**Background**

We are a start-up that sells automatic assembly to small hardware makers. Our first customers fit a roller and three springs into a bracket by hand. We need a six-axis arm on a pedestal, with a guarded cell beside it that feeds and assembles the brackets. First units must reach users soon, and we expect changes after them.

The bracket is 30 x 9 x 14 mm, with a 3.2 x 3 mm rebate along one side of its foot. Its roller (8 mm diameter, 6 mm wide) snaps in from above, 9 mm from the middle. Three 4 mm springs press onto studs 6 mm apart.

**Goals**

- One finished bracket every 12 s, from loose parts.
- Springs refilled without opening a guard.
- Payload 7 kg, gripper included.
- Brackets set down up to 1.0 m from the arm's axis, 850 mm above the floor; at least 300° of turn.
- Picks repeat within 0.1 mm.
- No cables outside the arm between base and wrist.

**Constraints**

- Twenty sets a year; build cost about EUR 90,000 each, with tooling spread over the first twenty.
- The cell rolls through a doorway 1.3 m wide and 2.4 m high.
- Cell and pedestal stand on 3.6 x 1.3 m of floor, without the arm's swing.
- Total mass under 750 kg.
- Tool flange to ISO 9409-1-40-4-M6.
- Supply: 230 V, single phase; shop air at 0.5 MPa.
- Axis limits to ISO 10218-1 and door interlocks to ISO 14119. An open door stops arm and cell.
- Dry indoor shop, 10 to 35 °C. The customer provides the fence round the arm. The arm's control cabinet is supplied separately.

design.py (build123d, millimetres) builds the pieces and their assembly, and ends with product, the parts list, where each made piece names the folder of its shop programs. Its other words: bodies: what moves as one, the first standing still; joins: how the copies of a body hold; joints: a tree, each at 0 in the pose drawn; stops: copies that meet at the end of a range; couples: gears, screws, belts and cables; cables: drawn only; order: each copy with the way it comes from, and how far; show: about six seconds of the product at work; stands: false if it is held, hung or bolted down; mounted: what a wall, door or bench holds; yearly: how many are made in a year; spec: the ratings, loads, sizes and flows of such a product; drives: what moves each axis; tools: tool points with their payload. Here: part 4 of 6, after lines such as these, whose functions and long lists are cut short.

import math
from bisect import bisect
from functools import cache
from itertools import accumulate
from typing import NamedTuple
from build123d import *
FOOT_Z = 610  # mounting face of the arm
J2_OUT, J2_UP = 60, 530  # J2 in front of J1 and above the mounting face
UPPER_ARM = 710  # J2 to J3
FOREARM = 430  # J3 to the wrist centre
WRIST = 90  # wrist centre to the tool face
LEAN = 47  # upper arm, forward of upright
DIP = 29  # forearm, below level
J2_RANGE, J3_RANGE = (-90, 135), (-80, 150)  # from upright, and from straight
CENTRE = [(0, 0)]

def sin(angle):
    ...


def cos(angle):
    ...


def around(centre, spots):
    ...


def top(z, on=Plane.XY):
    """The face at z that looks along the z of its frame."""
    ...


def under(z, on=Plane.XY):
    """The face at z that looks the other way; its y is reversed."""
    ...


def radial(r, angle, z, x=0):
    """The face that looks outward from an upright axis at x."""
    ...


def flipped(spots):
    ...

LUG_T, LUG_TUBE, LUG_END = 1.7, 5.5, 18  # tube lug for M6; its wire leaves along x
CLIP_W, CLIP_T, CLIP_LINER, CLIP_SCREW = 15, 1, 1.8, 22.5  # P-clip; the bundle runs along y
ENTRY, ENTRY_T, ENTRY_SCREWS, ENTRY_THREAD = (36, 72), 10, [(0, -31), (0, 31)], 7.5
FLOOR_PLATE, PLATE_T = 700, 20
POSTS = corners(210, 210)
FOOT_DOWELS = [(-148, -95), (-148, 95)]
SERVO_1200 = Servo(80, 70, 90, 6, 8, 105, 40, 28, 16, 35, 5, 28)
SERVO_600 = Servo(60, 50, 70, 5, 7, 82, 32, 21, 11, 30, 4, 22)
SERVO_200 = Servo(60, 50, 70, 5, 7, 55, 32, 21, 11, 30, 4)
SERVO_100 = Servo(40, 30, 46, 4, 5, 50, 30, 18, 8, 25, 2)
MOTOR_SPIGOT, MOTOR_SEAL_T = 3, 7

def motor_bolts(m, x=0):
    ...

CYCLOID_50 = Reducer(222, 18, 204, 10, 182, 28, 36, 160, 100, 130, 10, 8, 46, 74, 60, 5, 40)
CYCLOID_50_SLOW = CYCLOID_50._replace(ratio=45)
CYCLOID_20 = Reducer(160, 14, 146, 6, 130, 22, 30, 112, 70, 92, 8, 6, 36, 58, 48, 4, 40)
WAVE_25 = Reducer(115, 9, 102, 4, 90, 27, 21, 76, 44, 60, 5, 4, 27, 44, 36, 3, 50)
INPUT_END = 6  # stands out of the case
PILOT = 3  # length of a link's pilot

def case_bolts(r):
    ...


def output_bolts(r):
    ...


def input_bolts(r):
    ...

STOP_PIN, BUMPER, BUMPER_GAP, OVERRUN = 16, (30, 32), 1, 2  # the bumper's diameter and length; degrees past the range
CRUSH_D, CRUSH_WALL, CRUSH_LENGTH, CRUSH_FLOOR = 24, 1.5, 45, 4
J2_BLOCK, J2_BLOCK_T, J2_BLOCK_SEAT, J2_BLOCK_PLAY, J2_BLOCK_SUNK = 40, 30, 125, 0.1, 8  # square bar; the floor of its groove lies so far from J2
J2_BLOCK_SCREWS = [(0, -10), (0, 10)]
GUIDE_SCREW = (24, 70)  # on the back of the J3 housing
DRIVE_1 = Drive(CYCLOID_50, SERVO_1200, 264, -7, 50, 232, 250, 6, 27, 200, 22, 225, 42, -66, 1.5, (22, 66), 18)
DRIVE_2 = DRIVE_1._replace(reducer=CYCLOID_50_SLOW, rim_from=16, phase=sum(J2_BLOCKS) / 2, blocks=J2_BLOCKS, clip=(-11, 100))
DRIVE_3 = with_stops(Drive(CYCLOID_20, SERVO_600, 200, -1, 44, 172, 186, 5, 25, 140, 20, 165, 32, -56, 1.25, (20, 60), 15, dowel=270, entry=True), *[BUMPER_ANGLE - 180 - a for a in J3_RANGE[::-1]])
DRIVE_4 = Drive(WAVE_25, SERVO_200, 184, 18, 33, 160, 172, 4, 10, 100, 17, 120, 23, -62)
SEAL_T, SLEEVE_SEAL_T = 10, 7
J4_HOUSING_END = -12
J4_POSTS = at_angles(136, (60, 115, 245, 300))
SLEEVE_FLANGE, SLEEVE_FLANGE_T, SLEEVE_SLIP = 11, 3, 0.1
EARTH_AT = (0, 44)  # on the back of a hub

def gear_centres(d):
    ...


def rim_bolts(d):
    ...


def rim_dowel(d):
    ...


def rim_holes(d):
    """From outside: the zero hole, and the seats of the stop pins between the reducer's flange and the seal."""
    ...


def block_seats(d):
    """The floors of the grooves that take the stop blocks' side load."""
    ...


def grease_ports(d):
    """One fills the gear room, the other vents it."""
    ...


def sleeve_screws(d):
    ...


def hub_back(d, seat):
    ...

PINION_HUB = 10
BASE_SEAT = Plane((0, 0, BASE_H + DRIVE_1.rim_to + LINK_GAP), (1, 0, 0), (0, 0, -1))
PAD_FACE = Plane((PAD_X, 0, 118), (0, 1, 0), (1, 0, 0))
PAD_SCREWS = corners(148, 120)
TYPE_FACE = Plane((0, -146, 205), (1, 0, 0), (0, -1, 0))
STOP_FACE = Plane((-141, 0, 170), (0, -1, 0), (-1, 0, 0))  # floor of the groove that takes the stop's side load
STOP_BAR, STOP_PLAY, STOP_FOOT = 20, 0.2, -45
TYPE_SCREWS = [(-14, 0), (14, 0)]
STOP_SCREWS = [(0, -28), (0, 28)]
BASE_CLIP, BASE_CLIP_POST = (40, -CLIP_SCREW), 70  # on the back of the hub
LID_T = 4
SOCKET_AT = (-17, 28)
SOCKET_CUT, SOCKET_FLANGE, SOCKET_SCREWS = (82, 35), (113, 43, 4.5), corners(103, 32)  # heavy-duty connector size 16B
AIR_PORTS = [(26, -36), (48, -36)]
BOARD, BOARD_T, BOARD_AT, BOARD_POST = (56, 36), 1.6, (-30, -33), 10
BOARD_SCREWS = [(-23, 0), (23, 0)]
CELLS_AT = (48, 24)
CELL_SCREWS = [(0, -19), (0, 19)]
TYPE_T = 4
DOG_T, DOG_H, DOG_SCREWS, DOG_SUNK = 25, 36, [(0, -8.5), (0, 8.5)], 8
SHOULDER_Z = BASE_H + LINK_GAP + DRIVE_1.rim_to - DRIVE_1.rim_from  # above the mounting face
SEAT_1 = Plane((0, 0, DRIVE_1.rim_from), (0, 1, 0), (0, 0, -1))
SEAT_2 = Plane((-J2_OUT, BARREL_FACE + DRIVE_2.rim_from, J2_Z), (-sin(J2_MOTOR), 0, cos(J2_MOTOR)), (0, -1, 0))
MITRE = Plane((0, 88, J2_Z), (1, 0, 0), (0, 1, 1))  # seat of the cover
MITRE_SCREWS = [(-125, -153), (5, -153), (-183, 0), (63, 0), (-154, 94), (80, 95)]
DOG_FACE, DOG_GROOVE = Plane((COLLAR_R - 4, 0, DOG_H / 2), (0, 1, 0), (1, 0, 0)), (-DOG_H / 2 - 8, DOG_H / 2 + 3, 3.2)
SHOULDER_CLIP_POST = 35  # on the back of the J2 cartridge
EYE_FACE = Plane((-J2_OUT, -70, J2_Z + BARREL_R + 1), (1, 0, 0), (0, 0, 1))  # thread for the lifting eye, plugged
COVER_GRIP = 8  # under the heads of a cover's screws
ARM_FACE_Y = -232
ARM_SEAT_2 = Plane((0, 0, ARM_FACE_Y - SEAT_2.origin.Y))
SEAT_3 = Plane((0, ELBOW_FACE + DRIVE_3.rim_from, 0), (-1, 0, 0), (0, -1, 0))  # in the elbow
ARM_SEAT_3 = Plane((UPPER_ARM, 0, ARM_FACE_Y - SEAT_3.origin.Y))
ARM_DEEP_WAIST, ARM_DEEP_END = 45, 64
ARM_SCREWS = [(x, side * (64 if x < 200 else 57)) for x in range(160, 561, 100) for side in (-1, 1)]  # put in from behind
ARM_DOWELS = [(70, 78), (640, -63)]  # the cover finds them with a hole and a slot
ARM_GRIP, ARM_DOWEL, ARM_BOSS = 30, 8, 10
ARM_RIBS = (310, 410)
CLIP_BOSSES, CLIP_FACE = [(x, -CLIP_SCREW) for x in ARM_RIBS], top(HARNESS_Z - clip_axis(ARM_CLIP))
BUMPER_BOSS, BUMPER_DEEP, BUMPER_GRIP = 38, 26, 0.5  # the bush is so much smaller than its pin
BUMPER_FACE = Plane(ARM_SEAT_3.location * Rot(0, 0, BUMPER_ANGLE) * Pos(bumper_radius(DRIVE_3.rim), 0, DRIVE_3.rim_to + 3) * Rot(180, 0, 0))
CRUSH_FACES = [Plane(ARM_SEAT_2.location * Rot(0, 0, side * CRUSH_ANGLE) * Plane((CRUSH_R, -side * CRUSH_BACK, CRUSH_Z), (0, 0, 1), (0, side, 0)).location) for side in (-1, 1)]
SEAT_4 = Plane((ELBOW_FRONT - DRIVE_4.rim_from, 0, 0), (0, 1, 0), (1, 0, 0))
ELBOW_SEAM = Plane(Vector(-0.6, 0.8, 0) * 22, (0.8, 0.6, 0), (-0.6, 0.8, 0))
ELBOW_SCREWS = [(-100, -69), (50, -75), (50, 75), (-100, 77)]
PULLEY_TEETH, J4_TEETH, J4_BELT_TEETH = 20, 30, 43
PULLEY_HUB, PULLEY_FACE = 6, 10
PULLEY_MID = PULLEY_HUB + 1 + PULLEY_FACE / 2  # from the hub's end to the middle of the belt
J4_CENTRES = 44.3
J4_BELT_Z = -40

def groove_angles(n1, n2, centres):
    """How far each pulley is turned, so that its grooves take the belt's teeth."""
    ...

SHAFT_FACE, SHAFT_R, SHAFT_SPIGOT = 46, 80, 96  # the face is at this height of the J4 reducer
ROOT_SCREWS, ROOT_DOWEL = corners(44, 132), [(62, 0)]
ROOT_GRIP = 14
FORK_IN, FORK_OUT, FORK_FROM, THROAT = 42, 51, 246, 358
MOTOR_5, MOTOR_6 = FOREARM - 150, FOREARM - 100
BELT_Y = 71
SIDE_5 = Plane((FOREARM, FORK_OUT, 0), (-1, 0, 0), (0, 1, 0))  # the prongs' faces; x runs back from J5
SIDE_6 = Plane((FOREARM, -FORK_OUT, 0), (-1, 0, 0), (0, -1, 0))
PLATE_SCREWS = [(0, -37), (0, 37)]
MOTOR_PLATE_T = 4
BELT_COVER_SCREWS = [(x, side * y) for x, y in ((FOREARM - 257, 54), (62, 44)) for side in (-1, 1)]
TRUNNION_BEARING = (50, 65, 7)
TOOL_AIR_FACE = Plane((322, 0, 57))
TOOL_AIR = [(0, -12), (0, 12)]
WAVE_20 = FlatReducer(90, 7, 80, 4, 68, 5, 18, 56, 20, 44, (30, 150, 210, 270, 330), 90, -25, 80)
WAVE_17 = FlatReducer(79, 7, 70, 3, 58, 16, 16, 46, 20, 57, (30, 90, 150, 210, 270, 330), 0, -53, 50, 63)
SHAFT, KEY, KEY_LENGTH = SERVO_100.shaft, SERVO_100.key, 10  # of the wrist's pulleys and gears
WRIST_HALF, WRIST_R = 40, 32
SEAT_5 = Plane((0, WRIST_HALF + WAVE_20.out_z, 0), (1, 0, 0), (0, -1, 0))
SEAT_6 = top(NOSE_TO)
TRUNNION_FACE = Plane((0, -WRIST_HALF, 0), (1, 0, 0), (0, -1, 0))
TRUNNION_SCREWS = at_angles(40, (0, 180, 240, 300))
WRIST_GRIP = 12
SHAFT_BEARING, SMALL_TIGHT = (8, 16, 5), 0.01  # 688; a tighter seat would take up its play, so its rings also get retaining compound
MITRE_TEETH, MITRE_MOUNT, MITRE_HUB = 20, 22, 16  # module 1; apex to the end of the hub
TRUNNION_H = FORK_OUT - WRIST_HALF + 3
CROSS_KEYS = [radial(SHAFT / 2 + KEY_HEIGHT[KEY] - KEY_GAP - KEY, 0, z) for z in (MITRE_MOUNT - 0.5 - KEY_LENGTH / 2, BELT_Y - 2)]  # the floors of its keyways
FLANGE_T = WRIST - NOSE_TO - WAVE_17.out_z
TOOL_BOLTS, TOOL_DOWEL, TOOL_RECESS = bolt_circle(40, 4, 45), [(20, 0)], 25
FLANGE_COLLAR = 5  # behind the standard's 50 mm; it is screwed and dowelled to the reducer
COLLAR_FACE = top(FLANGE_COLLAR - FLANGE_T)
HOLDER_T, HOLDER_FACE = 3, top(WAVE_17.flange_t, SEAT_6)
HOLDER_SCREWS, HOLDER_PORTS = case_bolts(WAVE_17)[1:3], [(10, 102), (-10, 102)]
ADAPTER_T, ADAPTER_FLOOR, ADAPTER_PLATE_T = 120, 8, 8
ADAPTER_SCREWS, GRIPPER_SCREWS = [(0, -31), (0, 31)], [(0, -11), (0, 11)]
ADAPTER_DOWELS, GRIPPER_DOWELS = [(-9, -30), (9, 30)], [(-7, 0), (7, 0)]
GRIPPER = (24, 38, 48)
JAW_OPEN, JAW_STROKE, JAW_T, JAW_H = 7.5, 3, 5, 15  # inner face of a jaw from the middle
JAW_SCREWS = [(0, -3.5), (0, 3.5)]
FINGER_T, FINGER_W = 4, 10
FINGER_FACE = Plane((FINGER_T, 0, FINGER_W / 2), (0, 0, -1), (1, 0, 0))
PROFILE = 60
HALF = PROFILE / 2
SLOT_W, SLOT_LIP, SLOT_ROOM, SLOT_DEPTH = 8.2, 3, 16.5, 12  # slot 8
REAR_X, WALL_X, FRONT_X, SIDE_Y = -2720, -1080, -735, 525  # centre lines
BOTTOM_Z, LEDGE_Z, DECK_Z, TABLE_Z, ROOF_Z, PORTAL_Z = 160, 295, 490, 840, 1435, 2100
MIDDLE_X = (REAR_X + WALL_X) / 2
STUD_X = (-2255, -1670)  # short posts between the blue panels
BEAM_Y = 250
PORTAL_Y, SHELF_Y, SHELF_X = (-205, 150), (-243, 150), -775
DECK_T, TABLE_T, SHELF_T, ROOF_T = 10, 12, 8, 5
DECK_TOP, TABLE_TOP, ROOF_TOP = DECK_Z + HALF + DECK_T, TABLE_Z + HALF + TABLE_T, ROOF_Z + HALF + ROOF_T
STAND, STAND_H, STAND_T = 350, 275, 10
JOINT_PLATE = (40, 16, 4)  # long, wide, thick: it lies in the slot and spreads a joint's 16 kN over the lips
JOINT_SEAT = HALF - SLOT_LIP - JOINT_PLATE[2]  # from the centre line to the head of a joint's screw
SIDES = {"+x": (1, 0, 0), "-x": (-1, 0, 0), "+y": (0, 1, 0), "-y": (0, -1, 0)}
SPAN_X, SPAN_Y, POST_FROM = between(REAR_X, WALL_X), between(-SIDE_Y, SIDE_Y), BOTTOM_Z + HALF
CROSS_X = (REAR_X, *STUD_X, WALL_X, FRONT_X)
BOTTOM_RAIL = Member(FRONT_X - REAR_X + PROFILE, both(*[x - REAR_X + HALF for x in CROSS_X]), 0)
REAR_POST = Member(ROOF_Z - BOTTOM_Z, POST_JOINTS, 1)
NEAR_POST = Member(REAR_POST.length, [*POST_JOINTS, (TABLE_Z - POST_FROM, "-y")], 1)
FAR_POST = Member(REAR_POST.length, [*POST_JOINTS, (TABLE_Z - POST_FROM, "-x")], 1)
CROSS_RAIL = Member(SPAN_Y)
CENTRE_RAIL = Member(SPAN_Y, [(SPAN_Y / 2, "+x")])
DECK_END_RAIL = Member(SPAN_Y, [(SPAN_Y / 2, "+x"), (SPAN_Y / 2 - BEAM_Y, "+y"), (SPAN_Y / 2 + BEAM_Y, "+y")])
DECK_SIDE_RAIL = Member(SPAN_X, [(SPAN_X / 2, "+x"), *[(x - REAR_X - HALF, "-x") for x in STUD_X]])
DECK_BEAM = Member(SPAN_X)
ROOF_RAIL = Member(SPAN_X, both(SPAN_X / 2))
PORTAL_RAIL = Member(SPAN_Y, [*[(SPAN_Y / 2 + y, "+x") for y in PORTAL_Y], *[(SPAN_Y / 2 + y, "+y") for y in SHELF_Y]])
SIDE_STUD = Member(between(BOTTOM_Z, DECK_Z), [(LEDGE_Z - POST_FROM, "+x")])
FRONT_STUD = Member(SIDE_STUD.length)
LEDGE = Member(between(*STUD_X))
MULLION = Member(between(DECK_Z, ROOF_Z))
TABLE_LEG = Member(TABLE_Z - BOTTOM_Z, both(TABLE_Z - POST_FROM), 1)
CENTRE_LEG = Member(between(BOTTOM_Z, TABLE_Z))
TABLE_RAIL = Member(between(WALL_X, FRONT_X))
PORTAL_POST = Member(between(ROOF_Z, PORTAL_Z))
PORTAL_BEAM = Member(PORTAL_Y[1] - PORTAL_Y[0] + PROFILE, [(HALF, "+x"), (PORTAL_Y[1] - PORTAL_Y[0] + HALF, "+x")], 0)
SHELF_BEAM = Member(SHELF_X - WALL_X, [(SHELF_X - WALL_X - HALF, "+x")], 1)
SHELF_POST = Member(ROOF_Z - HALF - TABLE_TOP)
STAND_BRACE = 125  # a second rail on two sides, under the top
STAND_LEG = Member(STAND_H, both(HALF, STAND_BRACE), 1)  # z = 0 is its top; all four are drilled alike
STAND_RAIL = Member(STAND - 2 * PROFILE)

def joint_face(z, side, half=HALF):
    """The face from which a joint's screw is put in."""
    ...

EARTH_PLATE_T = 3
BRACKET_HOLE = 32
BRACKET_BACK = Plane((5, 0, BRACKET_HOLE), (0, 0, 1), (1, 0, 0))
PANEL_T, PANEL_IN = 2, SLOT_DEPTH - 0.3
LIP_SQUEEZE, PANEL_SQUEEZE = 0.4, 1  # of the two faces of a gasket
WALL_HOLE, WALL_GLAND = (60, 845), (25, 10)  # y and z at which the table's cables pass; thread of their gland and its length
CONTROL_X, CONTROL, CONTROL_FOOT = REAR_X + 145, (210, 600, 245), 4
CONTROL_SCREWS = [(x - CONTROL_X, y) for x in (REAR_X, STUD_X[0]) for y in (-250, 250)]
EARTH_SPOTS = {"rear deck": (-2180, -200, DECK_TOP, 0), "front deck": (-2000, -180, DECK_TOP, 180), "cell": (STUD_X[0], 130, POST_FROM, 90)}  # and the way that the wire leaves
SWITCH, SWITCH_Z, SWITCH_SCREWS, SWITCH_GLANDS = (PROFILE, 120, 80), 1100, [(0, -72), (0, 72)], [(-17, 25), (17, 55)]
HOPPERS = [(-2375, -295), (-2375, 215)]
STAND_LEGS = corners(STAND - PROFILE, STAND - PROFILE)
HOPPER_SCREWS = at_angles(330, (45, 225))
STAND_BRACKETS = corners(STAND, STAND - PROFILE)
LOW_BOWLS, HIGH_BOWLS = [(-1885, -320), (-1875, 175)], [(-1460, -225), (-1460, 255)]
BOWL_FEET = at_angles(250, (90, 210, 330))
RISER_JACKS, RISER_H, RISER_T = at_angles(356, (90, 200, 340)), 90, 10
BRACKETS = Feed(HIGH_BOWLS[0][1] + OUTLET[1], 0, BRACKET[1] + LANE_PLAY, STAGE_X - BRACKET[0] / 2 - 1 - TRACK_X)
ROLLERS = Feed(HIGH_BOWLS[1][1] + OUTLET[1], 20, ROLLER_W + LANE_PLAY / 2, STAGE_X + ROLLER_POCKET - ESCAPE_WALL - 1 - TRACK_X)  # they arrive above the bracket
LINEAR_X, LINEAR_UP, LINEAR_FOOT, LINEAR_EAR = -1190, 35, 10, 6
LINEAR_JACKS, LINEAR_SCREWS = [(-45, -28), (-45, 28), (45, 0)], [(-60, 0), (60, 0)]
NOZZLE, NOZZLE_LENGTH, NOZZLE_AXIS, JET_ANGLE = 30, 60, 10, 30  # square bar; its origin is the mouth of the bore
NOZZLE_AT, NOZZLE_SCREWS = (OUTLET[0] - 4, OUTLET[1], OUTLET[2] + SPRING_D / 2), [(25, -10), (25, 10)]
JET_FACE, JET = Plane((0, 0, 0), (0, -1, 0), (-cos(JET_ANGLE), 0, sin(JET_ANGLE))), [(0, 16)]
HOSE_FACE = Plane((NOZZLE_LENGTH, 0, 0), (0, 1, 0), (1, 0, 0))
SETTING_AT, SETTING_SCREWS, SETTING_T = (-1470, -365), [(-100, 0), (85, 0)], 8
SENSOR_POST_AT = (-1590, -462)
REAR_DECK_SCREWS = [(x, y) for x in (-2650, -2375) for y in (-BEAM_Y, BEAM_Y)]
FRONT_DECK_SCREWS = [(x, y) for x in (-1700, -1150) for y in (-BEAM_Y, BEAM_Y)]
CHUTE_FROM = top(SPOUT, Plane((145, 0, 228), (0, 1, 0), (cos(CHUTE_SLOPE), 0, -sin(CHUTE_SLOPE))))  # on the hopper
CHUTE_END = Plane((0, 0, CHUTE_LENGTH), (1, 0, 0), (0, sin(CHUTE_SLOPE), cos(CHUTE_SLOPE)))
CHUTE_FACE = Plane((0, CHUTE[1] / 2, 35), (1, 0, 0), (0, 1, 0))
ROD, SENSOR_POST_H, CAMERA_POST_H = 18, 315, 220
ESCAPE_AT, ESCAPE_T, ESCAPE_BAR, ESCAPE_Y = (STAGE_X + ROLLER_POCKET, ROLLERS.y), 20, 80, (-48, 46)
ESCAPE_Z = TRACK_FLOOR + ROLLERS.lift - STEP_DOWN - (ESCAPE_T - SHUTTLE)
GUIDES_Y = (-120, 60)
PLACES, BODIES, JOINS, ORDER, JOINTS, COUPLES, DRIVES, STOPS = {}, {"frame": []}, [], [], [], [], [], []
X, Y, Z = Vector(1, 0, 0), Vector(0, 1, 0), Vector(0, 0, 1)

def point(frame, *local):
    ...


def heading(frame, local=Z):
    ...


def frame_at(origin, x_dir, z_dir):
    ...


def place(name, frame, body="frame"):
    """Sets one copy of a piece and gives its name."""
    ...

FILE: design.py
def put(copies, frame=None, travel=0, way=Z):
    """A step of the assembly; way is in the frame."""
    step = {"put": [copies] if isinstance(copies, str) else copies}
    return {**step, "from": heading(frame, way), "travel": travel} if frame else step


def fit(name, frame, body="frame", travel=0, way=Z, join=None):
    """Places a copy and puts it on; join: (copy, kind)."""
    copy = place(name, frame, body)
    if join:
        JOINS.append([copy, *join])
    return put(copy, frame if travel else None, travel, way)


def unit(names, frame, travel=0, way=Z):
    """The parts of something that is sold as one."""
    return put([place(name, frame) for name in names], frame if travel else None, travel, way)


def newest(name):
    return f"{name}-{len(PLACES[name])}"


def aside(name, *steps):
    """A group that is built on the bench."""
    ORDER.append({"group": name, "steps": list(steps)})
    return "@" + name


def screws(frame, face, spots, size, length, body="frame", sunk=0):
    """Cap screws whose heads bear on a face, sunk so deep. On the arm and the feeders they are of class 12.9 and go in with threadlocker."""
    seat = frame * face.location
    return put([place(f"Screw M{size}x{length}", seat * Pos(x, y), body) for x, y in spots], seat, length + sunk + 2)


def set_screw(frame, radius, z, body="frame", size=3, length=5):
    """Its tip bears on a shaft at this radius along -x, opposite the key."""
    return fit(f"Set screw M{size}x{length}", frame * radial(radius + length, 180, z).location, body, 2 * length)


def dowel(frame, face, spot, d, length, host, body="frame", deep=0):
    deep = deep or d
    return fit(f"Dowel {d}x{length}", frame * face.location * Pos(*spot, -deep), body, deep + 2, join=(host, "press"))


def clocking_pin(frame, face, spot, d, length, host, body):
    """A diamond pin beside the pilot in the middle of a face; it is pressed in with its lands square to the line between the two."""
    at = frame * face.location * Pos(*spot, -length / 2) * Rot(0, 0, math.degrees(math.atan2(spot[1], spot[0])))
    return fit(f"Diamond pin {d}x{length}", at, body, length / 2 + 2, join=(host, "press"))


def hinge(name, on, moves, frame, **more):
    JOINTS.append({"name": name, "type": "hinge", "on": on, "moves": moves, "at": point(frame, 0, 0, 0), "axis": heading(frame), **more})


def slide(name, on, moves, frame, way, low, high):
    JOINTS.append({"name": name, "type": "slide", "on": on, "moves": moves, "at": point(frame, 0, 0, 0), "axis": heading(frame, way), "range": [low, high]})


# ---------------------------------------------------------------- The arm
BASE = Pos(0, 0, FOOT_Z)
SHOULDER = BASE * Pos(0, 0, SHOULDER_Z)
ARM = frame_at((-J2_OUT, ARM_FACE_Y, FOOT_Z + J2_UP), (-sin(LEAN), 0, cos(LEAN)), -Y)
FORE = frame_at(point(ARM, UPPER_ARM, 0, ARM_FACE_Y), (-cos(DIP), 0, -sin(DIP)), (sin(DIP), 0, -cos(DIP)))
HAND = frame_at(point(FORE, FOREARM, 0, 0), -X, -Z)  # the tool points plumb down
TOOL = HAND * Pos(0, 0, WRIST)
GRIP = TOOL * Pos(0, 0, ADAPTER_T + ADAPTER_PLATE_T)
LID, HOLDER = BASE * PAD_FACE.location, HAND * HOLDER_FACE.location
BASE_POST = BASE * hub_back(DRIVE_1, BASE_SEAT).location * Pos(*BASE_CLIP) * Rot(0, 0, 90)  # feet of the posts that carry a cable clip
SHOULDER_POST = SHOULDER * frame_at(SEAT_2.from_local_coords((*DRIVE_2.clip, DRIVE_2.motor_z)), X, Y)
GUIDE = FORE * under(DRIVE_3.motor_z, SEAT_3).location * Pos(*GUIDE_SCREW) * Rot(0, 0, 90) * Pos(-CLIP_SCREW, 0)
MOTORS, EARTHS = {}, {}  # joint: servo, frame, body; what is earthed: the frame of its lug
SERVOS = {SERVO_1200: "Servo 1200 W", SERVO_600: "Servo 600 W", SERVO_200: "Servo 200 W", SERVO_100: "Servo 100 W"}
REDUCERS = {CYCLOID_50: "Reducer 50", CYCLOID_50_SLOW: "Reducer 50 slow", CYCLOID_20: "Reducer 20", WAVE_25: "Reducer 25", WAVE_20: "Reducer 20 flat", WAVE_17: "Reducer 17 flat"}
RATINGS = {"J1": (385, 600, 200), "J2": (430, 800, 180), "J3": (190, 400, 220), "J4": (33, 70, 350), "J5": (17, 50, 350), "J6": (10, 28, 550)}  # rated and peak N m, degrees a second
J3_BEND, J5_BEND = 90 + DIP - LEAN, 90 - DIP  # from straight
hinge("J1", "frame", "shoulder", BASE, range=[-170, 170])
hinge("J2", "shoulder", "upper arm", ARM, range=[a - LEAN for a in J2_RANGE])
hinge("J3", "upper arm", "elbow", ARM * Pos(UPPER_ARM, 0, 0), range=[a - J3_BEND for a in J3_RANGE])
hinge("J4", "elbow", "forearm", FORE * SEAT_4.location, range=[-180, 180])
hinge("J5", "forearm", "wrist", HAND * SEAT_5.location, range=[-120 - J5_BEND, 120 - J5_BEND])
hinge("J6", "wrist", "flange", TOOL, range=[-360, 360])


def reducer(joint, r, seat, output_seat, host, link, input_turn=0):
    """Case on the host, output on the link; the input spins on a hinge of its own."""
    name = REDUCERS[r]
    case, output = place(f"{name} case", seat, host), place(f"{name} output", output_seat, link)
    shaft = place(f"{name} input", seat * Rot(0, 0, input_turn), f"{joint} input")
    driven = next(j for j in JOINTS if j["name"] == joint)
    sense = round(Vector(driven["axis"]).dot(Vector(heading(seat)))) * (-1 if link == driven["moves"] else 1)
    hinge(f"{joint} input", host, f"{joint} input", seat)
    COUPLES.append({"follows": f"{joint} input", "drive": joint, "ratio": sense * r.ratio, "between": [shaft, output if link == driven["moves"] else case], "unit": True})
    return [case, output, shaft]


def servo(joint, m, frame, host, rotor_turn, case_turn=0):
    name, case = SERVOS[m], frame * Rot(0, 0, case_turn)
    stator, rotor = place(f"{name} stator", case, host), place(f"{name} rotor", frame * Rot(0, 0, rotor_turn), f"{joint} rotor")
    rated, peak, speed = RATINGS[joint]
    hinge(f"{joint} rotor", host, f"{joint} rotor", frame)
    DRIVES.append({"joint": joint, "by": [stator, rotor], "rated": rated, "peak": peak, "speed": speed, "brake": True, **({"with": "J5"} if joint == "J6" else {})})
    MOTORS[joint] = (m, case, host)
    lip = [place(f"{name} seal", case * under(MOTOR_SPIGOT).location, host)] if m.seal else []  # it faces the grease
    return [stator, rotor, place(f"{name} brake", case, host), place(f"{name} encoder", case, host), *lip]


def pulley(bore, frame, body, kind="Pulley", way=Z):
    """The steps that slide a pulley over its key and lock it."""
    return [fit(f"{kind} 20 bore {bore}", frame, body, 25, way), set_screw(frame, bore / 2, PULLEY_HUB / 2, body)]


def clip_on_post(foot, high, body):
    head = foot * Pos(0, 0, high)
    return [fit(f"Standoff M6x{high}", foot, body, 12), fit("Cable clip", head * Pos(-CLIP_SCREW, 0), body, 10), screws(head, top(2 * CLIP_T), CENTRE, 6, 12, body, 25)]


def cable_guide():
    return [fit("Cable guide", GUIDE, "elbow", 10), screws(GUIDE, top(2 * CLIP_T), [(CLIP_SCREW, 0)], 6, 12, "elbow", 25)]


def cable_entry(name, frame, body):
    return [fit(name, frame, body, 10), screws(frame, top(ENTRY_T), ENTRY_SCREWS, 4, 16, body)]


def belt(joint, name, frame, host, wheel, driver, drive):
    copy = place(name, frame, host)
    COUPLES.append({"follows": f"{joint} rotor", "drive": drive, "between": [wheel, driver], "belt": copy})
    return {"put": [copy], "in_place": "wound"}  # an endless belt, hooked over the motor's pulley and slid onto the plain one while the motor plate is slid in


def sealed_housing(joint, d, seat, host, inner, case_screw):
    """The first steps of each cartridge: reducer into the housing, then the seal."""
    r = d.reducer
    steps = [fit(f"{joint} drive housing", seat, host), put(inner, seat, d.rim_to + r.depth + 30), screws(seat, top(r.flange_t), case_bolts(r), r.screw, case_screw, host, d.rim_to - r.flange_t)]
    return [*steps, fit(f"Hub seal {d.hub}", seat * Pos(0, 0, d.rim_to - SEAL_T), host, 15, join=(f"{joint} drive housing-1", "press"))]


def geared_cartridge(joint, d, size, seat, output_seat, host, link, case_screw, motor_screw, case_turn=0):
    """Its gear room is filled with grease; the motor's flange and screws, the hub's face and the sleeve's flange are bedded in liquid gasket."""
    r, m, half_tooth = d.reducer, d.motor, 180 / d.teeth[0]
    wheel, motor = seat * Pos(0, 0, PILOT - r.depth - INPUT_END - d.gear_t), seat * Pos(gear_centres(d), 0, d.motor_z)
    pinion, ports = motor * Pos(0, 0, MOTOR_SPIGOT + 1) * Rot(0, 0, half_tooth), [seat * under(d.motor_z).location * Pos(x, y) for x, y in grease_ports(d)]
    inner = aside(f"{joint} reducer", put(reducer(joint, r, seat, output_seat, host, link)), fit(f"{size} centre gear", wheel, f"{joint} input", 10, -Z),
                  screws(wheel, under(r.in_screw + 1), input_bolts(r), r.in_screw, 16, f"{joint} input", r.in_screw + 1))
    drive = aside(f"{joint} motor", put(servo(joint, m, motor, host, half_tooth, case_turn)), fit(f"{size} pinion", pinion, f"{joint} rotor", m.reach),
                  set_screw(pinion, m.shaft / 2, PINION_HUB / 2, f"{joint} rotor"))
    COUPLES.append({"follows": f"{joint} rotor", "drive": f"{joint} input", "ratio": -d.teeth[1] / d.teeth[0], "between": [newest(f"{size} pinion"), newest(f"{size} centre gear")]})
    housing = f"{joint} drive housing-1"
    grip = clip_on_post(SHOULDER_POST, SHOULDER_CLIP_POST, host) if d.clip else [*cable_entry("Elbow cable entry", seat * under(d.motor_z).location, host), *cable_guide()] if d.entry else []
    blocks = [s for face in block_seats(d) for s in (fit("J2 stop block", seat * face.location, host, 15), screws(seat, top(J2_BLOCK - J2_BLOCK_SUNK, face), J2_BLOCK_SCREWS, 8, 45, host, J2_BLOCK_SUNK))]
    return aside(f"{joint} cartridge", *sealed_housing(joint, d, seat, host, inner, case_screw), *[dowel(seat, h.face, (0, 0), STOP_PIN, 40, housing, host, h.depth - 1) for h in rim_holes(d)[1:]], *blocks,
                 fit(f"Sleeve seal {d.sleeve}", seat * under(d.motor_z + SLEEVE_SEAL_T).location, host, 10, join=(housing, "press")), *grip,  # its lip faces the grease
                 put(drive, motor, m.reach + 5, -Z), screws(motor, under(-m.flange), motor_bolts(m), m.screw, motor_screw, host),
                 put([place("Sealing ring 8", port, host) for port in ports], seat, 5, -Z), put([place("Grease plug", port * Pos(0, 0, 1), host) for port in ports], seat, 12, -Z))

def belted_cartridge(seat):
    d, r, m = DRIVE_4, WAVE_25, SERVO_200
    big_turn, small_turn = groove_angles(J4_TEETH, PULLEY_TEETH, J4_CENTRES)
    wheel, board, motor = seat * Pos(0, 0, J4_BELT_Z - PULLEY_FACE / 2) * Rot(0, 0, big_turn), seat * Pos(0, 0, d.motor_z), seat * Pos(J4_CENTRES, 0, d.motor_z)
    inner = aside("J4 reducer", put(reducer("J4", r, seat, seat, "elbow", "forearm", big_turn)), fit("J4 pulley", wheel, "J4 input", 10, -Z), screws(wheel, under(0), input_bolts(r), r.in_screw, 20, "J4 input"))
    drive = aside("J4 motor", fit("J4 motor plate", board, "elbow"), put(servo("J4", m, motor, "elbow", small_turn), motor, m.reach + 5, -Z), screws(motor, under(-m.flange), motor_bolts(m), m.screw, 12, "elbow"),
                  *pulley(m.shaft, motor * Pos(0, 0, J4_BELT_Z - d.motor_z - PULLEY_MID) * Rot(0, 0, small_turn), "J4 rotor"))
    posts = [place("Standoff M5x45", seat * under(J4_HOUSING_END).location * Pos(x, y), "elbow") for x, y in J4_POSTS]
    return aside("J4 cartridge", *sealed_housing("J4", d, seat, "elbow", inner, 20), put(posts, seat, 30, -Z), put(drive, seat, 30, -Z), screws(seat, under(d.motor_z), J4_POSTS, 5, 12, "elbow"),
                 belt("J4", "J4 belt", seat * Pos(0, 0, J4_BELT_Z), "elbow", "Pulley 20 bore 11-1", "J4 pulley-1", "J4 input"))


def seated(d, seat, cartridge, casting, host, length):
    """A cartridge goes into its casting, motor first."""
    m = d.motor
    return [dowel(seat, top(d.rim_from), *rim_dowel(d), d.screw, 2 * d.screw + 2, casting, host), put(cartridge, seat, d.rim_from - d.motor_z + m.stator + m.brake + m.encoder + 10),
            screws(seat, top(d.rim_from + d.grip), rim_bolts(d), d.screw, length, host, d.rim_to - d.rim_from - d.grip)]


def hub_fitted(d, seat, piece, link):
    """The steps that press the wear ring onto a hub, and the diamond pin into it."""
    r = d.reducer
    return [fit(f"Wear ring {d.hub}", seat, link, 20, -Z, (piece, "press")), clocking_pin(seat, under(r.out_z), (r.out_pcd / 2, 0), r.dowel, 2 * r.dowel, piece, link)]


def hub_bolted(d, seat, link, sleeve, length):
    r, back = d.reducer, hub_back(d, Plane.XY)
    return [screws(seat, back, output_bolts(r), r.out_screw, length, link, 12), fit(sleeve, seat, link, r.out_z + d.hub_t - d.motor_z + 12), screws(seat, top(SLEEVE_FLANGE_T, back), sleeve_screws(d), 3, 10, link, 8)]


def earth_lug(link, frame, length=12):
    """The steps that screw an earth wire down on bare metal."""
    EARTHS[link] = frame
    return [fit("Earth lug", frame, link if link in BODIES else "frame", 8), screws(frame, top(LUG_T), CENTRE, 6, length, link if link in BODIES else "frame")]


def wrist_motor(joint, side, x):
    """Motor, plate and pulley go in together, through the window of a prong."""
    frame, turn = FORE * side.location * Pos(FOREARM - x, 0), groove_angles(PULLEY_TEETH, PULLEY_TEETH, FOREARM - x)[1]
    m = SERVO_100
    group = aside(f"{joint} motor", fit("Wrist motor plate", frame, "forearm"), put(servo(joint, m, frame, "forearm", turn), frame, m.reach + 5, -Z), screws(frame, under(-m.flange), flipped(motor_bolts(m)), m.screw, 10, "forearm"),
                  *pulley(SHAFT, frame * Pos(0, 0, BELT_Y - FORK_OUT - PULLEY_MID) * Rot(0, 0, turn), f"{joint} rotor"))
    return [put(group, frame, m.stator + m.brake + m.encoder + 5), screws(frame, top(MOTOR_PLATE_T), PLATE_SCREWS, 4, 10, "forearm")]


def forearm_group():
    side_5, side_6, hand_5, nose, trunnion = FORE * SIDE_5.location, FORE * SIDE_6.location, HAND * SEAT_5.location, HAND * SEAT_6.location, HAND * TRUNNION_FACE.location
    turn_5, turn_6 = (groove_angles(PULLEY_TEETH, PULLEY_TEETH, FOREARM - x)[0] for x in (MOTOR_5, MOTOR_6))
    cross, pitch = side_6 * Pos(0, 0, -FORK_OUT) * Rot(0, 0, turn_6), 360 / MITRE_TEETH
    nose_turn = (-90 - DIP - turn_6) % pitch - pitch / 2  # a tooth of one mitre gear stands in a gap of the other
    belt_z, mitre_set = BELT_Y - FORK_OUT, MITRE_MOUNT - 4
    fifth, race = side_5 * Pos(0, 0, WAVE_20.flange_t) * Rot(180, 0, 0), side_6 * Pos(0, 0, -TRUNNION_BEARING[2])
    rings = [place("Trunnion bearing outer ring", race, "forearm"), place("Trunnion bearing balls", race, "forearm"), place("Trunnion bearing inner ring", race, "wrist")]
    JOINS.append([rings[2], "Trunnion-1", "press"])
    hinge("cross shaft", "wrist", "cross shaft", cross)

    def shaft_bearing(z, travel):
        pair = [place("Bearing 688 outer ring", trunnion * Pos(0, 0, z), "wrist"), place("Bearing 688 inner ring", trunnion * Pos(0, 0, z), "cross shaft")]
        JOINS.extend([[pair[0], "Trunnion-1", "press"], [pair[1], "Cross shaft-1", "press"]])
        return put(pair, trunnion, travel, -Z)

    # The first bearing is pressed onto the bare shaft by its inner ring, and goes into the trunnion by its outer ring.
    # The second is pressed by both rings at once, while a stepped anvil backs the trunnion and the shaft's collar.
    spindle = aside("cross shaft", fit("Cross shaft", cross, "cross shaft"), shaft_bearing(TRUNNION_H - SHAFT_BEARING[2], 50))
    shaft = aside("trunnion", fit("Trunnion", trunnion, "wrist"), put(rings, side_6, 35, -Z), fit("Trunnion spacer", trunnion, "wrist", 30, -Z),
                  put(spindle, cross, 50), shaft_bearing(MITRE_MOUNT - WRIST_HALF, 20),
                  put([place("Key 2x10", cross * floor.location, "cross shaft") for floor in CROSS_KEYS], cross, 5, X), fit("Mitre gear", cross, "cross shaft", 15, -Z), set_screw(cross, SHAFT / 2, mitre_set, "cross shaft"))
    sixth = aside("J6 reducer", put(reducer("J6", WAVE_17, nose, nose, "wrist", "flange", nose_turn)), fit("Mitre gear", HAND * Rot(0, 0, nose_turn), "J6 input", 15, -Z),
                  set_screw(HAND * Rot(0, 0, nose_turn), SHAFT / 2, mitre_set, "J6 input"))
    # With its motor held, the cross shaft stands still in the forearm, so J5 turns J6 by a fiftieth of its own angle; the controller takes that out
    COUPLES.append({"follows": "cross shaft", "drive": "J6 input", "ratio": -1, "between": ["Mitre gear-1", "Mitre gear-2"]})
    holder = aside("tube holder", fit("Tube holder", HOLDER, "wrist"), put([place("Air port", HOLDER * Pos(x, y, HOLDER_T), "wrist") for x, y in HOLDER_PORTS], HOLDER, 15),
                   put([place("Thin nut M10", HOLDER * Pos(x, y) * under(0).location, "wrist") for x, y in HOLDER_PORTS], HOLDER, 10, -Z))
    flange = aside("tool flange", fit("Tool flange", TOOL, "flange"), clocking_pin(TOOL, under(-FLANGE_T), *WAVE_17.out_dowel, 3, 2 * FLANGE_COLLAR, "Tool flange-1", "flange"))
    input_pulley = side_5 * Pos(0, 0, belt_z + PULLEY_MID) * Rot(0, 0, turn_5) * Rot(180, 0, 0)
    return aside("forearm", fit("Forearm", FORE, "forearm"), {"put": [place("Wrist body", HAND, "wrist")], "path": [[0, -PILOT / 2, 0], [120 * c for c in heading(FORE, X)]]},
                 clocking_pin(hand_5, under(WAVE_20.out_z), *flipped(WAVE_20.out_dowel), 4, 8, "Wrist body-1", "wrist"), put(reducer("J5", WAVE_20, fifth, hand_5, "forearm", "wrist", -turn_5), side_5, 25), screws(side_5, top(WAVE_20.flange_t), case_bolts(WAVE_20), 4, 16, "forearm"),
                 screws(hand_5, top(WAVE_20.out_z + WRIST_GRIP), WAVE_20.out_bolts, 4, 20, "wrist", WRIST_HALF + FORK_OUT - WRIST_GRIP), put(shaft, side_6, 50),
                 screws(trunnion, top(TRUNNION_H), TRUNNION_SCREWS, 4, 25, "wrist"), put(sixth, nose, 60), screws(HOLDER, top(0), [p for p in case_bolts(WAVE_17) if p not in HOLDER_SCREWS], 3, 12, "wrist"),
                 put(holder, HOLDER, 15), screws(HOLDER, top(HOLDER_T), HOLDER_SCREWS, 3, 16, "wrist"),
                 *pulley(SHAFT, input_pulley, "J5 input", "Plain pulley", -Z), *pulley(SHAFT, cross * Pos(0, 0, BELT_Y - PULLEY_MID), "cross shaft", "Plain pulley"),
                 *wrist_motor("J5", SIDE_5, MOTOR_5), belt("J5", "J5 belt", side_5 * Pos(0, 0, belt_z), "forearm", "Pulley 20 bore 8-1", "Plain pulley 20 bore 8-1", "J5 input"),
                 *wrist_motor("J6", SIDE_6, MOTOR_6), belt("J6", "J6 belt", side_6 * Pos(0, 0, belt_z), "forearm", "Pulley 20 bore 8-2", "Plain pulley 20 bore 8-2", "cross shaft"),
                 put(flange, TOOL, 8), screws(TOOL, COLLAR_FACE, WAVE_17.out_bolts, 3, 12, "flange"))


def tool_steps():
    board, sides = TOOL * Pos(0, 0, ADAPTER_T), (("left jaw", GRIP), ("right jaw", GRIP * Rot(0, 0, 180)))
    steps = [fit("Adapter plate", board, "flange"), *[dowel(board, top(ADAPTER_PLATE_T), spot, 3, 10, "Adapter plate-1", "flange", 5) for spot in GRIPPER_DOWELS],
             put([place("Gripper body", GRIP, "flange"), *[place("Gripper jaw", frame, body) for body, frame in sides]], GRIP, 10), screws(board, under(4.5), GRIPPER_SCREWS, 4, 12, "flange", 5)]
    for body, frame in sides:
        finger = frame * frame_at((-FINGER_W / 2, JAW_OPEN + JAW_T, GRIPPER[2] + JAW_H / 2), Y, X)
        steps += [fit("Finger", finger, body, 15, X), screws(finger, FINGER_FACE, JAW_SCREWS, 3, 8, body)]
        slide(body, "flange", body, frame, -Y, 0, JAW_STROKE)
        jaw = next(copy for copy in BODIES[body] if "jaw" in copy)
        DRIVES.append({"joint": body, "by": ["Gripper body-1", jaw], "rated": 34, "peak": 45, "speed": 60, "brake": False})  # one piston moves both jaws
        STOPS.extend({"joint": body, "at": at, "between": [jaw, "Gripper body-1"]} for at in (0, JAW_STROKE))
    return [dowel(TOOL, top(0), TOOL_DOWEL[0], 6, 16, "Tool flange-1", "flange"), fit("Adapter seat", TOOL, "flange", 15), screws(TOOL, top(ADAPTER_FLOOR), TOOL_BOLTS, 6, 18, "flange", ADAPTER_T),
            *[dowel(TOOL, top(ADAPTER_T), spot, 3, 10, "Adapter seat-1", "flange", 5) for spot in ADAPTER_DOWELS], put(aside("gripper", *steps), TOOL, 10), screws(board, top(ADAPTER_PLATE_T), ADAPTER_SCREWS, 5, 16, "flange")]


def connector_group():
    socket, back = LID * Pos(*SOCKET_AT, LID_T), LID * under(0).location
    board, cells = back * Pos(*flipped([BOARD_AT])[0], BOARD_POST), back * Pos(*flipped([CELLS_AT])[0])
    return aside("connector plate", fit("Connector plate", LID), unit(["Connector socket", "Connector hood"], socket, 15), screws(socket, top(SOCKET_FLANGE[2]), SOCKET_SCREWS, 4, 8),
                 put([place("Air port", LID * Pos(x, y, LID_T)) for x, y in AIR_PORTS], LID, 15), put([place("Thin nut M10", back * Pos(x, y)) for x, y in flipped(AIR_PORTS)], back, 10),
                 put([place("Standoff M3x10", board * Pos(x, y, -BOARD_POST)) for x, y in BOARD_SCREWS], back, 8),
                 fit("Battery board", board, travel=10), screws(board, top(BOARD_T), BOARD_SCREWS, 3, 6), fit("Battery pack", cells, travel=20), screws(cells, top(2), CELL_SCREWS, 3, 6))


def bumper(face):
    pin = dowel(ARM, face, (0, 0), STOP_PIN, 60, "Upper arm-1", "upper arm", BUMPER_DEEP)
    return [pin, fit("Bumper", ARM * face.location, "upper arm", 40, join=(pin["put"][0], "press"))]


def arm_group():
    seat_1, seat_2, seat_3, seat_4 = SHOULDER * SEAT_1.location, SHOULDER * SEAT_2.location, FORE * SEAT_3.location, FORE * SEAT_4.location
    hub_1, hub_2, hub_3 = BASE * BASE_SEAT.location, ARM * ARM_SEAT_2.location, ARM * ARM_SEAT_3.location
    first = geared_cartridge("J1", DRIVE_1, "Shoulder", seat_1, hub_1, "shoulder", "frame", 35, 20)
    second = geared_cartridge("J2", DRIVE_2, "Shoulder", seat_2, hub_2, "shoulder", "upper arm", 35, 20, 180)
    third = geared_cartridge("J3", DRIVE_3, "Elbow", seat_3, hub_3, "elbow", "upper arm", 25, 16)
    fourth = belted_cartridge(seat_4)
    stop, name_plate, dog, mitre = BASE * STOP_FACE.location, BASE * TYPE_FACE.location, SHOULDER * DOG_FACE.location, SHOULDER * MITRE.location
    earth, clips = hub_back(DRIVE_1, Plane.XY).location * Pos(*EARTH_AT), [ARM * CLIP_FACE.location * Pos(x, 0) * Rot(0, 0, -90) for x in ARM_RIBS]
    base = aside("base", fit("Base", BASE), *hub_fitted(DRIVE_1, hub_1, "Base-1", "frame"), fit("Type plate", name_plate, travel=10), screws(name_plate, top(TYPE_T), TYPE_SCREWS, 4, 12))
    upper = aside("upper arm", fit("Upper arm", ARM, "upper arm"), *hub_fitted(DRIVE_2, hub_2, "Upper arm-1", "upper arm"), *hub_fitted(DRIVE_3, hub_3, "Upper arm-1", "upper arm"),
                  *[dowel(ARM, top(0), spot, ARM_DOWEL, 2 * ARM_DOWEL, "Upper arm-1", "upper arm") for spot in ARM_DOWELS], *bumper(BUMPER_FACE),
                  *[s for face in CRUSH_FACES for s in (fit("Crush sleeve", ARM * face.location, "upper arm", 10), screws(ARM, top(CRUSH_FLOOR, face), CENTRE, 6, 16, "upper arm", CRUSH_LENGTH - CRUSH_FLOOR))])
    shaft = aside("hollow shaft", fit("Hollow shaft", seat_4, "forearm"), *hub_fitted(DRIVE_4, seat_4, "Hollow shaft-1", "forearm"), dowel(seat_4, top(SHAFT_FACE), *ROOT_DOWEL, 5, 12, "Hollow shaft-1", "forearm"))
    covers = [s for frame in (FORE, FORE * Rot(180, 0, 0)) for s in (fit("Belt cover", frame, "forearm", 45, Y), screws(frame, top(COVER_GRIP, SIDE_5), BELT_COVER_SCREWS, 4, 14, "forearm", 30))]
    elbow = aside("elbow", fit("Elbow", FORE, "elbow"), *seated(DRIVE_3, seat_3, third, "Elbow-1", "elbow", 35), *seated(DRIVE_4, seat_4, fourth, "Elbow-1", "elbow", 20),
                  put(shaft, seat_4, 20), *hub_bolted(DRIVE_4, seat_4, "forearm", "Forearm cable sleeve", 25), *cable_entry("Forearm cable entry", seat_4 * Pos(0, 0, SHAFT_FACE + PILOT), "forearm"),
                  put(forearm_group(), seat_4, 20), screws(seat_4, top(SHAFT_FACE + ROOT_GRIP), ROOT_SCREWS, 6, 25, "forearm", 100), *covers,
                  put([place("Air port", FORE * TOOL_AIR_FACE.location * Pos(x, y), "forearm") for x, y in TOOL_AIR], FORE, 15))
    return aside("arm", fit("Shoulder", SHOULDER, "shoulder"), *seated(DRIVE_1, seat_1, first, "Shoulder-1", "shoulder", 40), *seated(DRIVE_2, seat_2, second, "Shoulder-1", "shoulder", 40),
                 put(base, hub_1, 30), *hub_bolted(DRIVE_1, hub_1, "frame", "Shoulder cable sleeve", 40), *earth_lug("base", hub_1 * earth), *clip_on_post(BASE_POST, BASE_CLIP_POST, "frame"),
                 put(upper, hub_2, 30), *hub_bolted(DRIVE_2, hub_2, "upper arm", "Shoulder cable sleeve", 40), *earth_lug("upper arm", hub_2 * earth),
                 put(elbow, hub_3, 30, -Z), *hub_bolted(DRIVE_3, hub_3, "upper arm", "Elbow cable sleeve", 35),
                 put([place("Arm cable clip", at, "upper arm") for at in clips], ARM, 40), screws(ARM, top(2 * CLIP_T, CLIP_FACE), CLIP_BOSSES, 6, 12, "upper arm", 25),
                 put(connector_group(), LID, 35), screws(LID, top(LID_T), PAD_SCREWS, 5, 12),
                 fit("Upper arm cover", ARM, "upper arm", 20), screws(ARM, under(-ARM_GRIP), flipped(ARM_SCREWS), 6, 40, "upper arm", ARM_DEEP_END - ARM_GRIP),
                 fit("Shoulder cover", mitre, "shoulder", 60), screws(mitre, top(COVER_GRIP), MITRE_SCREWS, 4, 16, "shoulder", 45), fit("Eye plug", SHOULDER * top(-4, EYE_FACE).location, "shoulder", 16),
                 put(place("Elbow cover", FORE, "elbow"), FORE * ELBOW_SEAM.location, 130), screws(FORE, top(COVER_GRIP, ELBOW_SEAM), ELBOW_SCREWS, 4, 16, "elbow", 70),
                 fit("Stop dog", dog * frame_at((STOP_BAR / 2, 0, 0), Z, -X), "shoulder", 20, X), screws(dog, top(DOG_T - DOG_SUNK), DOG_SCREWS, 8, 30, "shoulder", DOG_SUNK),
                 put(aside("stop", fit("Stop block", stop), fit("Stop buffer", stop, travel=30, way=Y, join=("Stop block-1", "glue"))), stop, 20), screws(stop, top(STOP_BAR), STOP_SCREWS, 8, 35), *tool_steps())


def pedestal_steps():
    upper = Pos(0, 0, FOOT_Z - PLATE_T)
    posts = [place("Pedestal post", Pos(x, y, PLATE_T)) for x, y in POSTS]
    JOINS.extend([post, other, "weld"] for post in posts for other in ("Floor plate-1", "Top plate-1"))
    return [fit("Floor plate", Pos()), put(posts, Pos(), 30), fit("Top plate", upper, travel=30), *[dowel(upper, top(PLATE_T), spot, 10, 24, "Top plate-1") for spot in FOOT_DOWELS]]


# ---------------------------------------------------------------- The cell
MEMBERS = {"Bottom rail": BOTTOM_RAIL, "Rear post": REAR_POST, "Near post": NEAR_POST, "Far post": FAR_POST, "Cross rail": CROSS_RAIL, "Centre rail": CENTRE_RAIL, "Deck end rail": DECK_END_RAIL, "Deck side rail": DECK_SIDE_RAIL,
           "Deck beam": DECK_BEAM, "Roof rail": ROOF_RAIL, "Portal rail": PORTAL_RAIL, "Side stud": SIDE_STUD, "Front stud": FRONT_STUD, "Ledge": LEDGE, "Mullion": MULLION, "Table leg": TABLE_LEG, "Centre leg": CENTRE_LEG,
           "Table rail": TABLE_RAIL, "Portal post": PORTAL_POST, "Portal beam": PORTAL_BEAM, "Shelf beam": SHELF_BEAM, "Shelf post": SHELF_POST, "Stand leg": STAND_LEG, "Stand rail": STAND_RAIL}
TAPPED_ENDS, OPEN_JOINTS, GASKETS, SWITCH_LEADS = set(), {}, [], []
BOTH_SIDES = (-SIDE_Y, SIDE_Y)
NEAR_END = HALF - SIDE_Y  # where the rails that run across begin
WORLD = Pos()
CONTROL_SEAT, SWITCH_SEAT, ESCAPEMENT = Pos(CONTROL_X, 0, POST_FROM), frame_at((REAR_X - HALF, SIDE_Y, SWITCH_Z), -Y, -X), Pos(*ESCAPE_AT, ESCAPE_Z)


def member(name, start, along, across):
    """Sets a length of profile; across is its x. A rail's joint plates are slid into its slots on the bench; a post's come from its top, after the panels."""
    frame, m = frame_at(start, across, along), MEMBERS[name]
    spot = lambda local: tuple(round(c) for c in point(frame, local))
    TAPPED_ENDS.update(spot(Z * z) for z in (0, m.length)[: m.ends])
    copy = place(name, frame)
    on_bench = bool(m.joints) and along != Z
    group = aside(f"{copy} with plates", put(copy)) if on_bench else copy
    for z, side in m.joints:
        to_end = -z if on_bench and z <= m.length / 2 else m.length - z
        OPEN_JOINTS[spot(Z * z + Vector(SIDES[side]) * HALF)] = frame * top(-HALF - JOINT_SEAT, joint_face(z, side)).location, to_end, ORDER[-1]["steps"] if on_bench else None
    return group


def tighten():
    """The steps that screw up each joint whose two members now meet."""
    plates, ways = [], {}
    for spot in [s for s in OPEN_JOINTS if s in TAPPED_ENDS]:
        seat, to_end, bench = OPEN_JOINTS.pop(spot)
        step = fit("Joint plate", seat * Pos(0, 0, -JOINT_PLATE[2]), travel=abs(to_end) + HALF, way=X * math.copysign(1, to_end))
        if bench:
            bench[1:] = sorted([*bench[1:], step], key=lambda s: -s["travel"])
        else:
            plates.append(step)
        ways.setdefault(tuple(round(c) for c in heading(seat)), []).append(place("Screw M8x25", seat))
    return [*plates, *[put(copies, WORLD, 86, Vector(way)) for way, copies in ways.items()]]


def round_about(step, *moves):
    """The same step by several straight moves, from its place outward."""
    return {"put": step["put"], "path": [list(move) for move in moves]}


def drop(copies, travel=PROFILE):
    return put(copies, WORLD, travel)


def hammer_nuts(frame, spots, slot=X, size=6, body="frame"):
    """z = 0 of the frame is the profile's face; each nut is dropped in and turned across the slot."""
    seats = [frame * frame_at((x, y, 0), slot, Z) for x, y in spots]
    return [{**fit(f"Hammer nut M{size}", seat, body, 12), "turn": {"at": point(seat, 0, 0, 0), "axis": heading(seat), "angle": 90}} for seat in seats]


def on_profile(step, frame, spots, grip, slot=X, sunk=8):
    """Nuts into the slot, then the piece, then its screws."""
    return [*hammer_nuts(frame, spots, slot), step, screws(frame, top(grip), spots, 6, next(n for n in (12, 16, 20, 25) if n >= grip + 8), sunk=sunk)]


def wall(name, x, y, z, normal):
    """A panel in the middle of its opening, against the outer lip of its slots."""
    frame, outward = frame_at((x, y, z), Z.cross(normal), normal), normal.dot(Vector(x - MIDDLE_X, y)) > 0
    GASKETS.append(place(f"{name} gasket", frame * Pos(0, 0, -SLOT_W / 2 + (-LIP_SQUEEZE if outward else PANEL_T - PANEL_SQUEEZE))))
    return place(name, frame * Pos(0, 0, SLOT_W / 2 - PANEL_T if outward else -SLOT_W / 2))


def lower_frame_steps():
    rear, low = REAR_X - HALF, (BOTTOM_Z + DECK_Z) / 2
    steps = [put(member("Bottom rail", (rear, -SIDE_Y, BOTTOM_Z), X, Y)), put([member("Cross rail" if x < WALL_X else "Centre rail", (x, NEAR_END, BOTTOM_Z), Y, Z) for x in CROSS_X], WORLD, PROFILE, Y),
             put(member("Bottom rail", (rear, SIDE_Y, BOTTOM_Z), X, Z), WORLD, PROFILE, Y), *tighten()]
    uprights = [("Rear post", REAR_X, -SIDE_Y, X), ("Rear post", REAR_X, SIDE_Y, -Y), ("Near post", WALL_X, -SIDE_Y, Y), ("Far post", WALL_X, SIDE_Y, -X), ("Table leg", FRONT_X, -SIDE_Y, Y), ("Table leg", FRONT_X, SIDE_Y, -X),
                ("Front stud", WALL_X, 0, X), ("Centre leg", FRONT_X, 0, X), *[("Side stud", x, y, way) for y in BOTH_SIDES for x, way in zip(STUD_X, (X, -X))]]
    steps += [drop([member(name, (x, y, POST_FROM), Z, across) for name, x, y, across in uprights]), *tighten(),
              drop([wall("Panel under ledge", sum(STUD_X) / 2, y, (BOTTOM_Z + LEDGE_Z) / 2, -Y) for y in BOTH_SIDES], 300),
              drop([*[member("Ledge", (STUD_X[0] + HALF, y, LEDGE_Z), X, Z) for y in BOTH_SIDES], *[member("Table rail", (WALL_X + HALF, y, TABLE_Z), X, Z) for y in BOTH_SIDES]], 700), *tighten(),
              drop(member("Centre rail", (FRONT_X, NEAR_END, TABLE_Z), Y, -Z), 100), *tighten()]
    sides = [("Rear side panel", (REAR_X + STUD_X[0]) / 2, low), ("Panel over ledge", sum(STUD_X) / 2, (LEDGE_Z + DECK_Z) / 2), ("Front side panel", (STUD_X[1] + WALL_X) / 2, low)]
    return [*steps, drop([*[wall(name, x, y, z, -Y) for name, x, z in sides for y in BOTH_SIDES], *[wall("Front panel", WALL_X, y / 2, low, X) for y in BOTH_SIDES]], ROOF_Z)]


def earth_point(name):
    *at, turn = EARTH_SPOTS[name]
    seat = Pos(*at) * Rot(0, 0, turn)
    return [fit("Earth plate", seat, travel=8), *earth_lug(name, seat * Pos(0, 0, EARTH_PLATE_T), 16)]

def deck_frame_steps():
    steps, high = on_profile(fit("Control box", CONTROL_SEAT, travel=ROOF_Z), CONTROL_SEAT, CONTROL_SCREWS, CONTROL_FOOT, Y), ROOF_Z - DECK_Z + PROFILE + 10
    steps += [*hammer_nuts(Pos(*EARTH_SPOTS["cell"][:3]), CENTRE, Y), *earth_point("cell")]
    for name, start, along, middle in [*[("Deck side rail", (REAR_X + HALF, y), X, (MIDDLE_X, y)) for y in BOTH_SIDES], ("Deck end rail", (REAR_X, NEAR_END), Y, (REAR_X, 0))]:
        rail = member(name, (*start, DECK_Z), along, Z)
        later = {spot: OPEN_JOINTS.pop(spot) for spot in list(OPEN_JOINTS) if spot in TAPPED_ENDS}
        group = aside(f"{newest(name)} with mullion", put(rail), drop(member("Mullion", (*middle, DECK_Z + HALF), Z, X)), *tighten())
        OPEN_JOINTS.update(later)
        steps += [drop(group, high), *tighten()]
    return [*steps, drop(member("Deck end rail", (WALL_X, NEAR_END, DECK_Z), Y, -Z), high), *tighten(), drop([member("Deck beam", (REAR_X + HALF, y, DECK_Z), X, Z) for y in (-BEAM_Y, BEAM_Y)], 100), *tighten()]


def bracket(frame):
    """Ties a leg to the plate under it."""
    back = frame * top(-5, BRACKET_BACK).location
    return [*on_profile(fit("Corner bracket", frame, travel=40, way=X), back, CENTRE, 5), screws(frame, top(5), [(BRACKET_HOLE, 0)], 6, 14)]


def hopper_steps(x, y):
    z, inner = DECK_TOP + STAND_H, STAND / 2 - PROFILE
    lid, drum = Pos(x, y, z), Pos(x, y, z + STAND_T)
    leg = lambda k: member("Stand leg", (*around((x, y), STAND_LEGS)[k], z), -Z, (Y, -X, -Y, X)[k])
    rail = lambda start, along, down=HALF: member("Stand rail", (x + start[0], y + start[1], z - down), along, Z)
    side = lambda s: [rail((-inner, s * (inner + HALF)), X, down) for down in (HALF, STAND_BRACE)]
    stand = aside(f"stand at {y}", put(leg(0)), put(side(-1), WORLD, 30, X), put(leg(1), WORLD, 30, X), put([rail((s * (inner + HALF), -inner), Y) for s in (-1, 1)], WORLD, 30, Y),
                  put([leg(2), leg(3)], WORLD, 30, Y), put(side(1), WORLD, 70, Y), *tighten(), fit("Stand plate", lid, travel=20), screws(lid, top(STAND_T), STAND_LEGS, 8, 25))
    chute = drum * CHUTE_FROM.location
    welded = aside(f"chute at {y}", fit("Chute", chute), fit("Chute end", chute * CHUTE_END.location, travel=10, join=(newest("Chute"), "weld")))
    separator = aside(f"separator at {y}", unit(["Separator drum", "Separator hopper", "Separator gate"], drum), put(welded, chute, 150), screws(chute, CHUTE_FACE, CENTRE, 6, 10))
    return [drop(stand), *[s for u, v in STAND_BRACKETS for s in bracket(Pos(x + u, y + v, DECK_TOP) * Rot(0, 0, 0 if u > 0 else 180))], drop(separator, 700), screws(drum, top(8), HOPPER_SCREWS, 6, 16)]


def bowl(seat, outlet):
    """Its feet are screwed down from under the plate."""
    return [unit(["Feeder base", "Feeder drive", "Feeder pan", "Feeder bowl", "Feeder spiral", outlet], seat, 40), screws(seat, under(-DECK_T), flipped(BOWL_FEET), 8, 20)]


def spring_bowl(x, y):
    seat = Pos(x, y, DECK_TOP)
    nozzle = seat * Pos(NOZZLE_AT)
    group = aside(f"nozzle at {y}", fit("Blow nozzle", nozzle), fit("Jet fitting", nozzle * JET_FACE.location * Pos(*JET[0]), travel=10), fit("Hose fitting", nozzle * HOSE_FACE.location, travel=12))
    feeder, feet = bowl(seat, "Spring outlet")
    return [feeder, round_about(feet, (0, 0, -200), (0, -y, 0)), put(group, nozzle, 45, X), screws(nozzle, top(NOZZLE - NOZZLE_AXIS), NOZZLE_SCREWS, 4, 35)]


def on_jacks(load, spots, high, length):
    """Studs are locked in the deck; the load's plate lies between two nuts on each."""
    nuts = lambda z, turn=0: [drop(place("Flange nut M12", Pos(x, y, DECK_TOP + z) * Rot(turn, 0, 0)), length - z + 5) for x, y in spots]
    return [drop([place(f"Stud M12x{length}", Pos(x, y, DECK_TOP - DECK_T + length)) for x, y in spots], 15), *nuts(0), *nuts(high, 180), drop(load), *nuts(high + RISER_T)]


def sensor_post(name, x, y, z, thickness, high, turn, *feet):
    return [fit(name, Pos(x, y, z), travel=15), screws(Pos(x, y, z), under(-thickness), CENTRE, 8, 20), *[fit(foot, Pos(x, y, z), travel=high + 60, join=(newest(name), "clamp")) for foot in feet],
            fit("Sensor", Pos(x, y, z + high) * Rot(0, 0, turn), travel=80, join=(newest(name), "clamp"))]


def feeder_steps():
    deck, setting = Pos(0, 0, DECK_Z + HALF), Pos(*SETTING_AT, DECK_TOP)
    steps = [*on_profile(fit("Rear deck", deck, travel=40), deck, REAR_DECK_SCREWS, DECK_T), *on_profile(fit("Front deck", deck, travel=40), deck, FRONT_DECK_SCREWS, DECK_T),
             fit("Setting plate", setting, travel=20), screws(setting, top(SETTING_T), SETTING_SCREWS, 6, 16), *sensor_post("Sensor post", *SENSOR_POST_AT, DECK_TOP, DECK_T, SENSOR_POST_H - 50, -60, "Post foot"), *earth_point("rear deck"), *earth_point("front deck")]
    for at, feed, outlet in zip(HIGH_BOWLS, (BRACKETS, ROLLERS), ("Bracket outlet", "Roller outlet")):
        riser, foot = Pos(*at, DECK_TOP + RISER_H + feed.lift), (LINEAR_X, feed.y)
        steps += on_jacks(place("Linear feeder", Pos(*foot, DECK_TOP + LINEAR_UP + feed.lift)), around(foot, LINEAR_JACKS), LINEAR_UP + feed.lift, 100)
        steps += on_jacks(aside(f"bowl at {at[1]}", fit("Riser plate", riser), *bowl(riser * Pos(0, 0, RISER_T), outlet)), around(at, RISER_JACKS), RISER_H + feed.lift, 150)
    return [*steps, *[s for at in LOW_BOWLS for s in spring_bowl(*at)], *[s for at in HOPPERS for s in hopper_steps(*at)]]


def upper_frame_steps():
    z, high = (DECK_Z + ROOF_Z) / 2, ROOF_Z - DECK_Z + 30
    walls = [*[wall("Side wall", (x + MIDDLE_X) / 2, SIDE_Y, z, -Y) for x in (REAR_X, WALL_X)], *[wall("Back wall", REAR_X, y / 2, z, X) for y in BOTH_SIDES], wall("Front wall", WALL_X, 0, z, X)]
    gland = frame_at((WALL_X + SLOT_W / 2, *WALL_HOLE), Y, X)
    steps = [drop(walls, high), fit("Wall gland", gland, travel=15), fit("Gland nut", gland * under(-PANEL_T).location, travel=15),
             drop([member("Roof rail", (REAR_X + HALF, y, ROOF_Z), X, across) for y, across in zip(BOTH_SIDES, (-Z, -Y))], 70), *tighten(),
             drop([member("Centre rail", (REAR_X, NEAR_END, ROOF_Z), Y, -Z), member("Cross rail", (MIDDLE_X, NEAR_END, ROOF_Z), Y, Z)], 70), *tighten()]
    rail = member("Portal rail", (WALL_X, NEAR_END, ROOF_Z), Y, Z)
    later = {spot: OPEN_JOINTS.pop(spot) for spot in list(OPEN_JOINTS) if spot in TAPPED_ENDS}
    head = Pos(WALL_X, 0, PORTAL_Z + HALF)
    portal = aside("portal", put(rail), drop([member("Portal post", (WALL_X, y, ROOF_Z + HALF), Z, X) for y in PORTAL_Y]), drop(member("Portal beam", (WALL_X, PORTAL_Y[0] - HALF, PORTAL_Z), Y, -Z)), *tighten(),
                   *[s for y in GUIDES_Y for s in on_profile(fit("Hose guide", head * Pos(0, y), travel=20), head * Pos(0, y), [(0, -7)], 8, Y)])
    OPEN_JOINTS.update(later)
    return [*steps, drop(portal, 70), *tighten(), {"put": GASKETS, "in_place": "threaded"}]  # each gasket is a strip that is pushed into the slot beside its panel
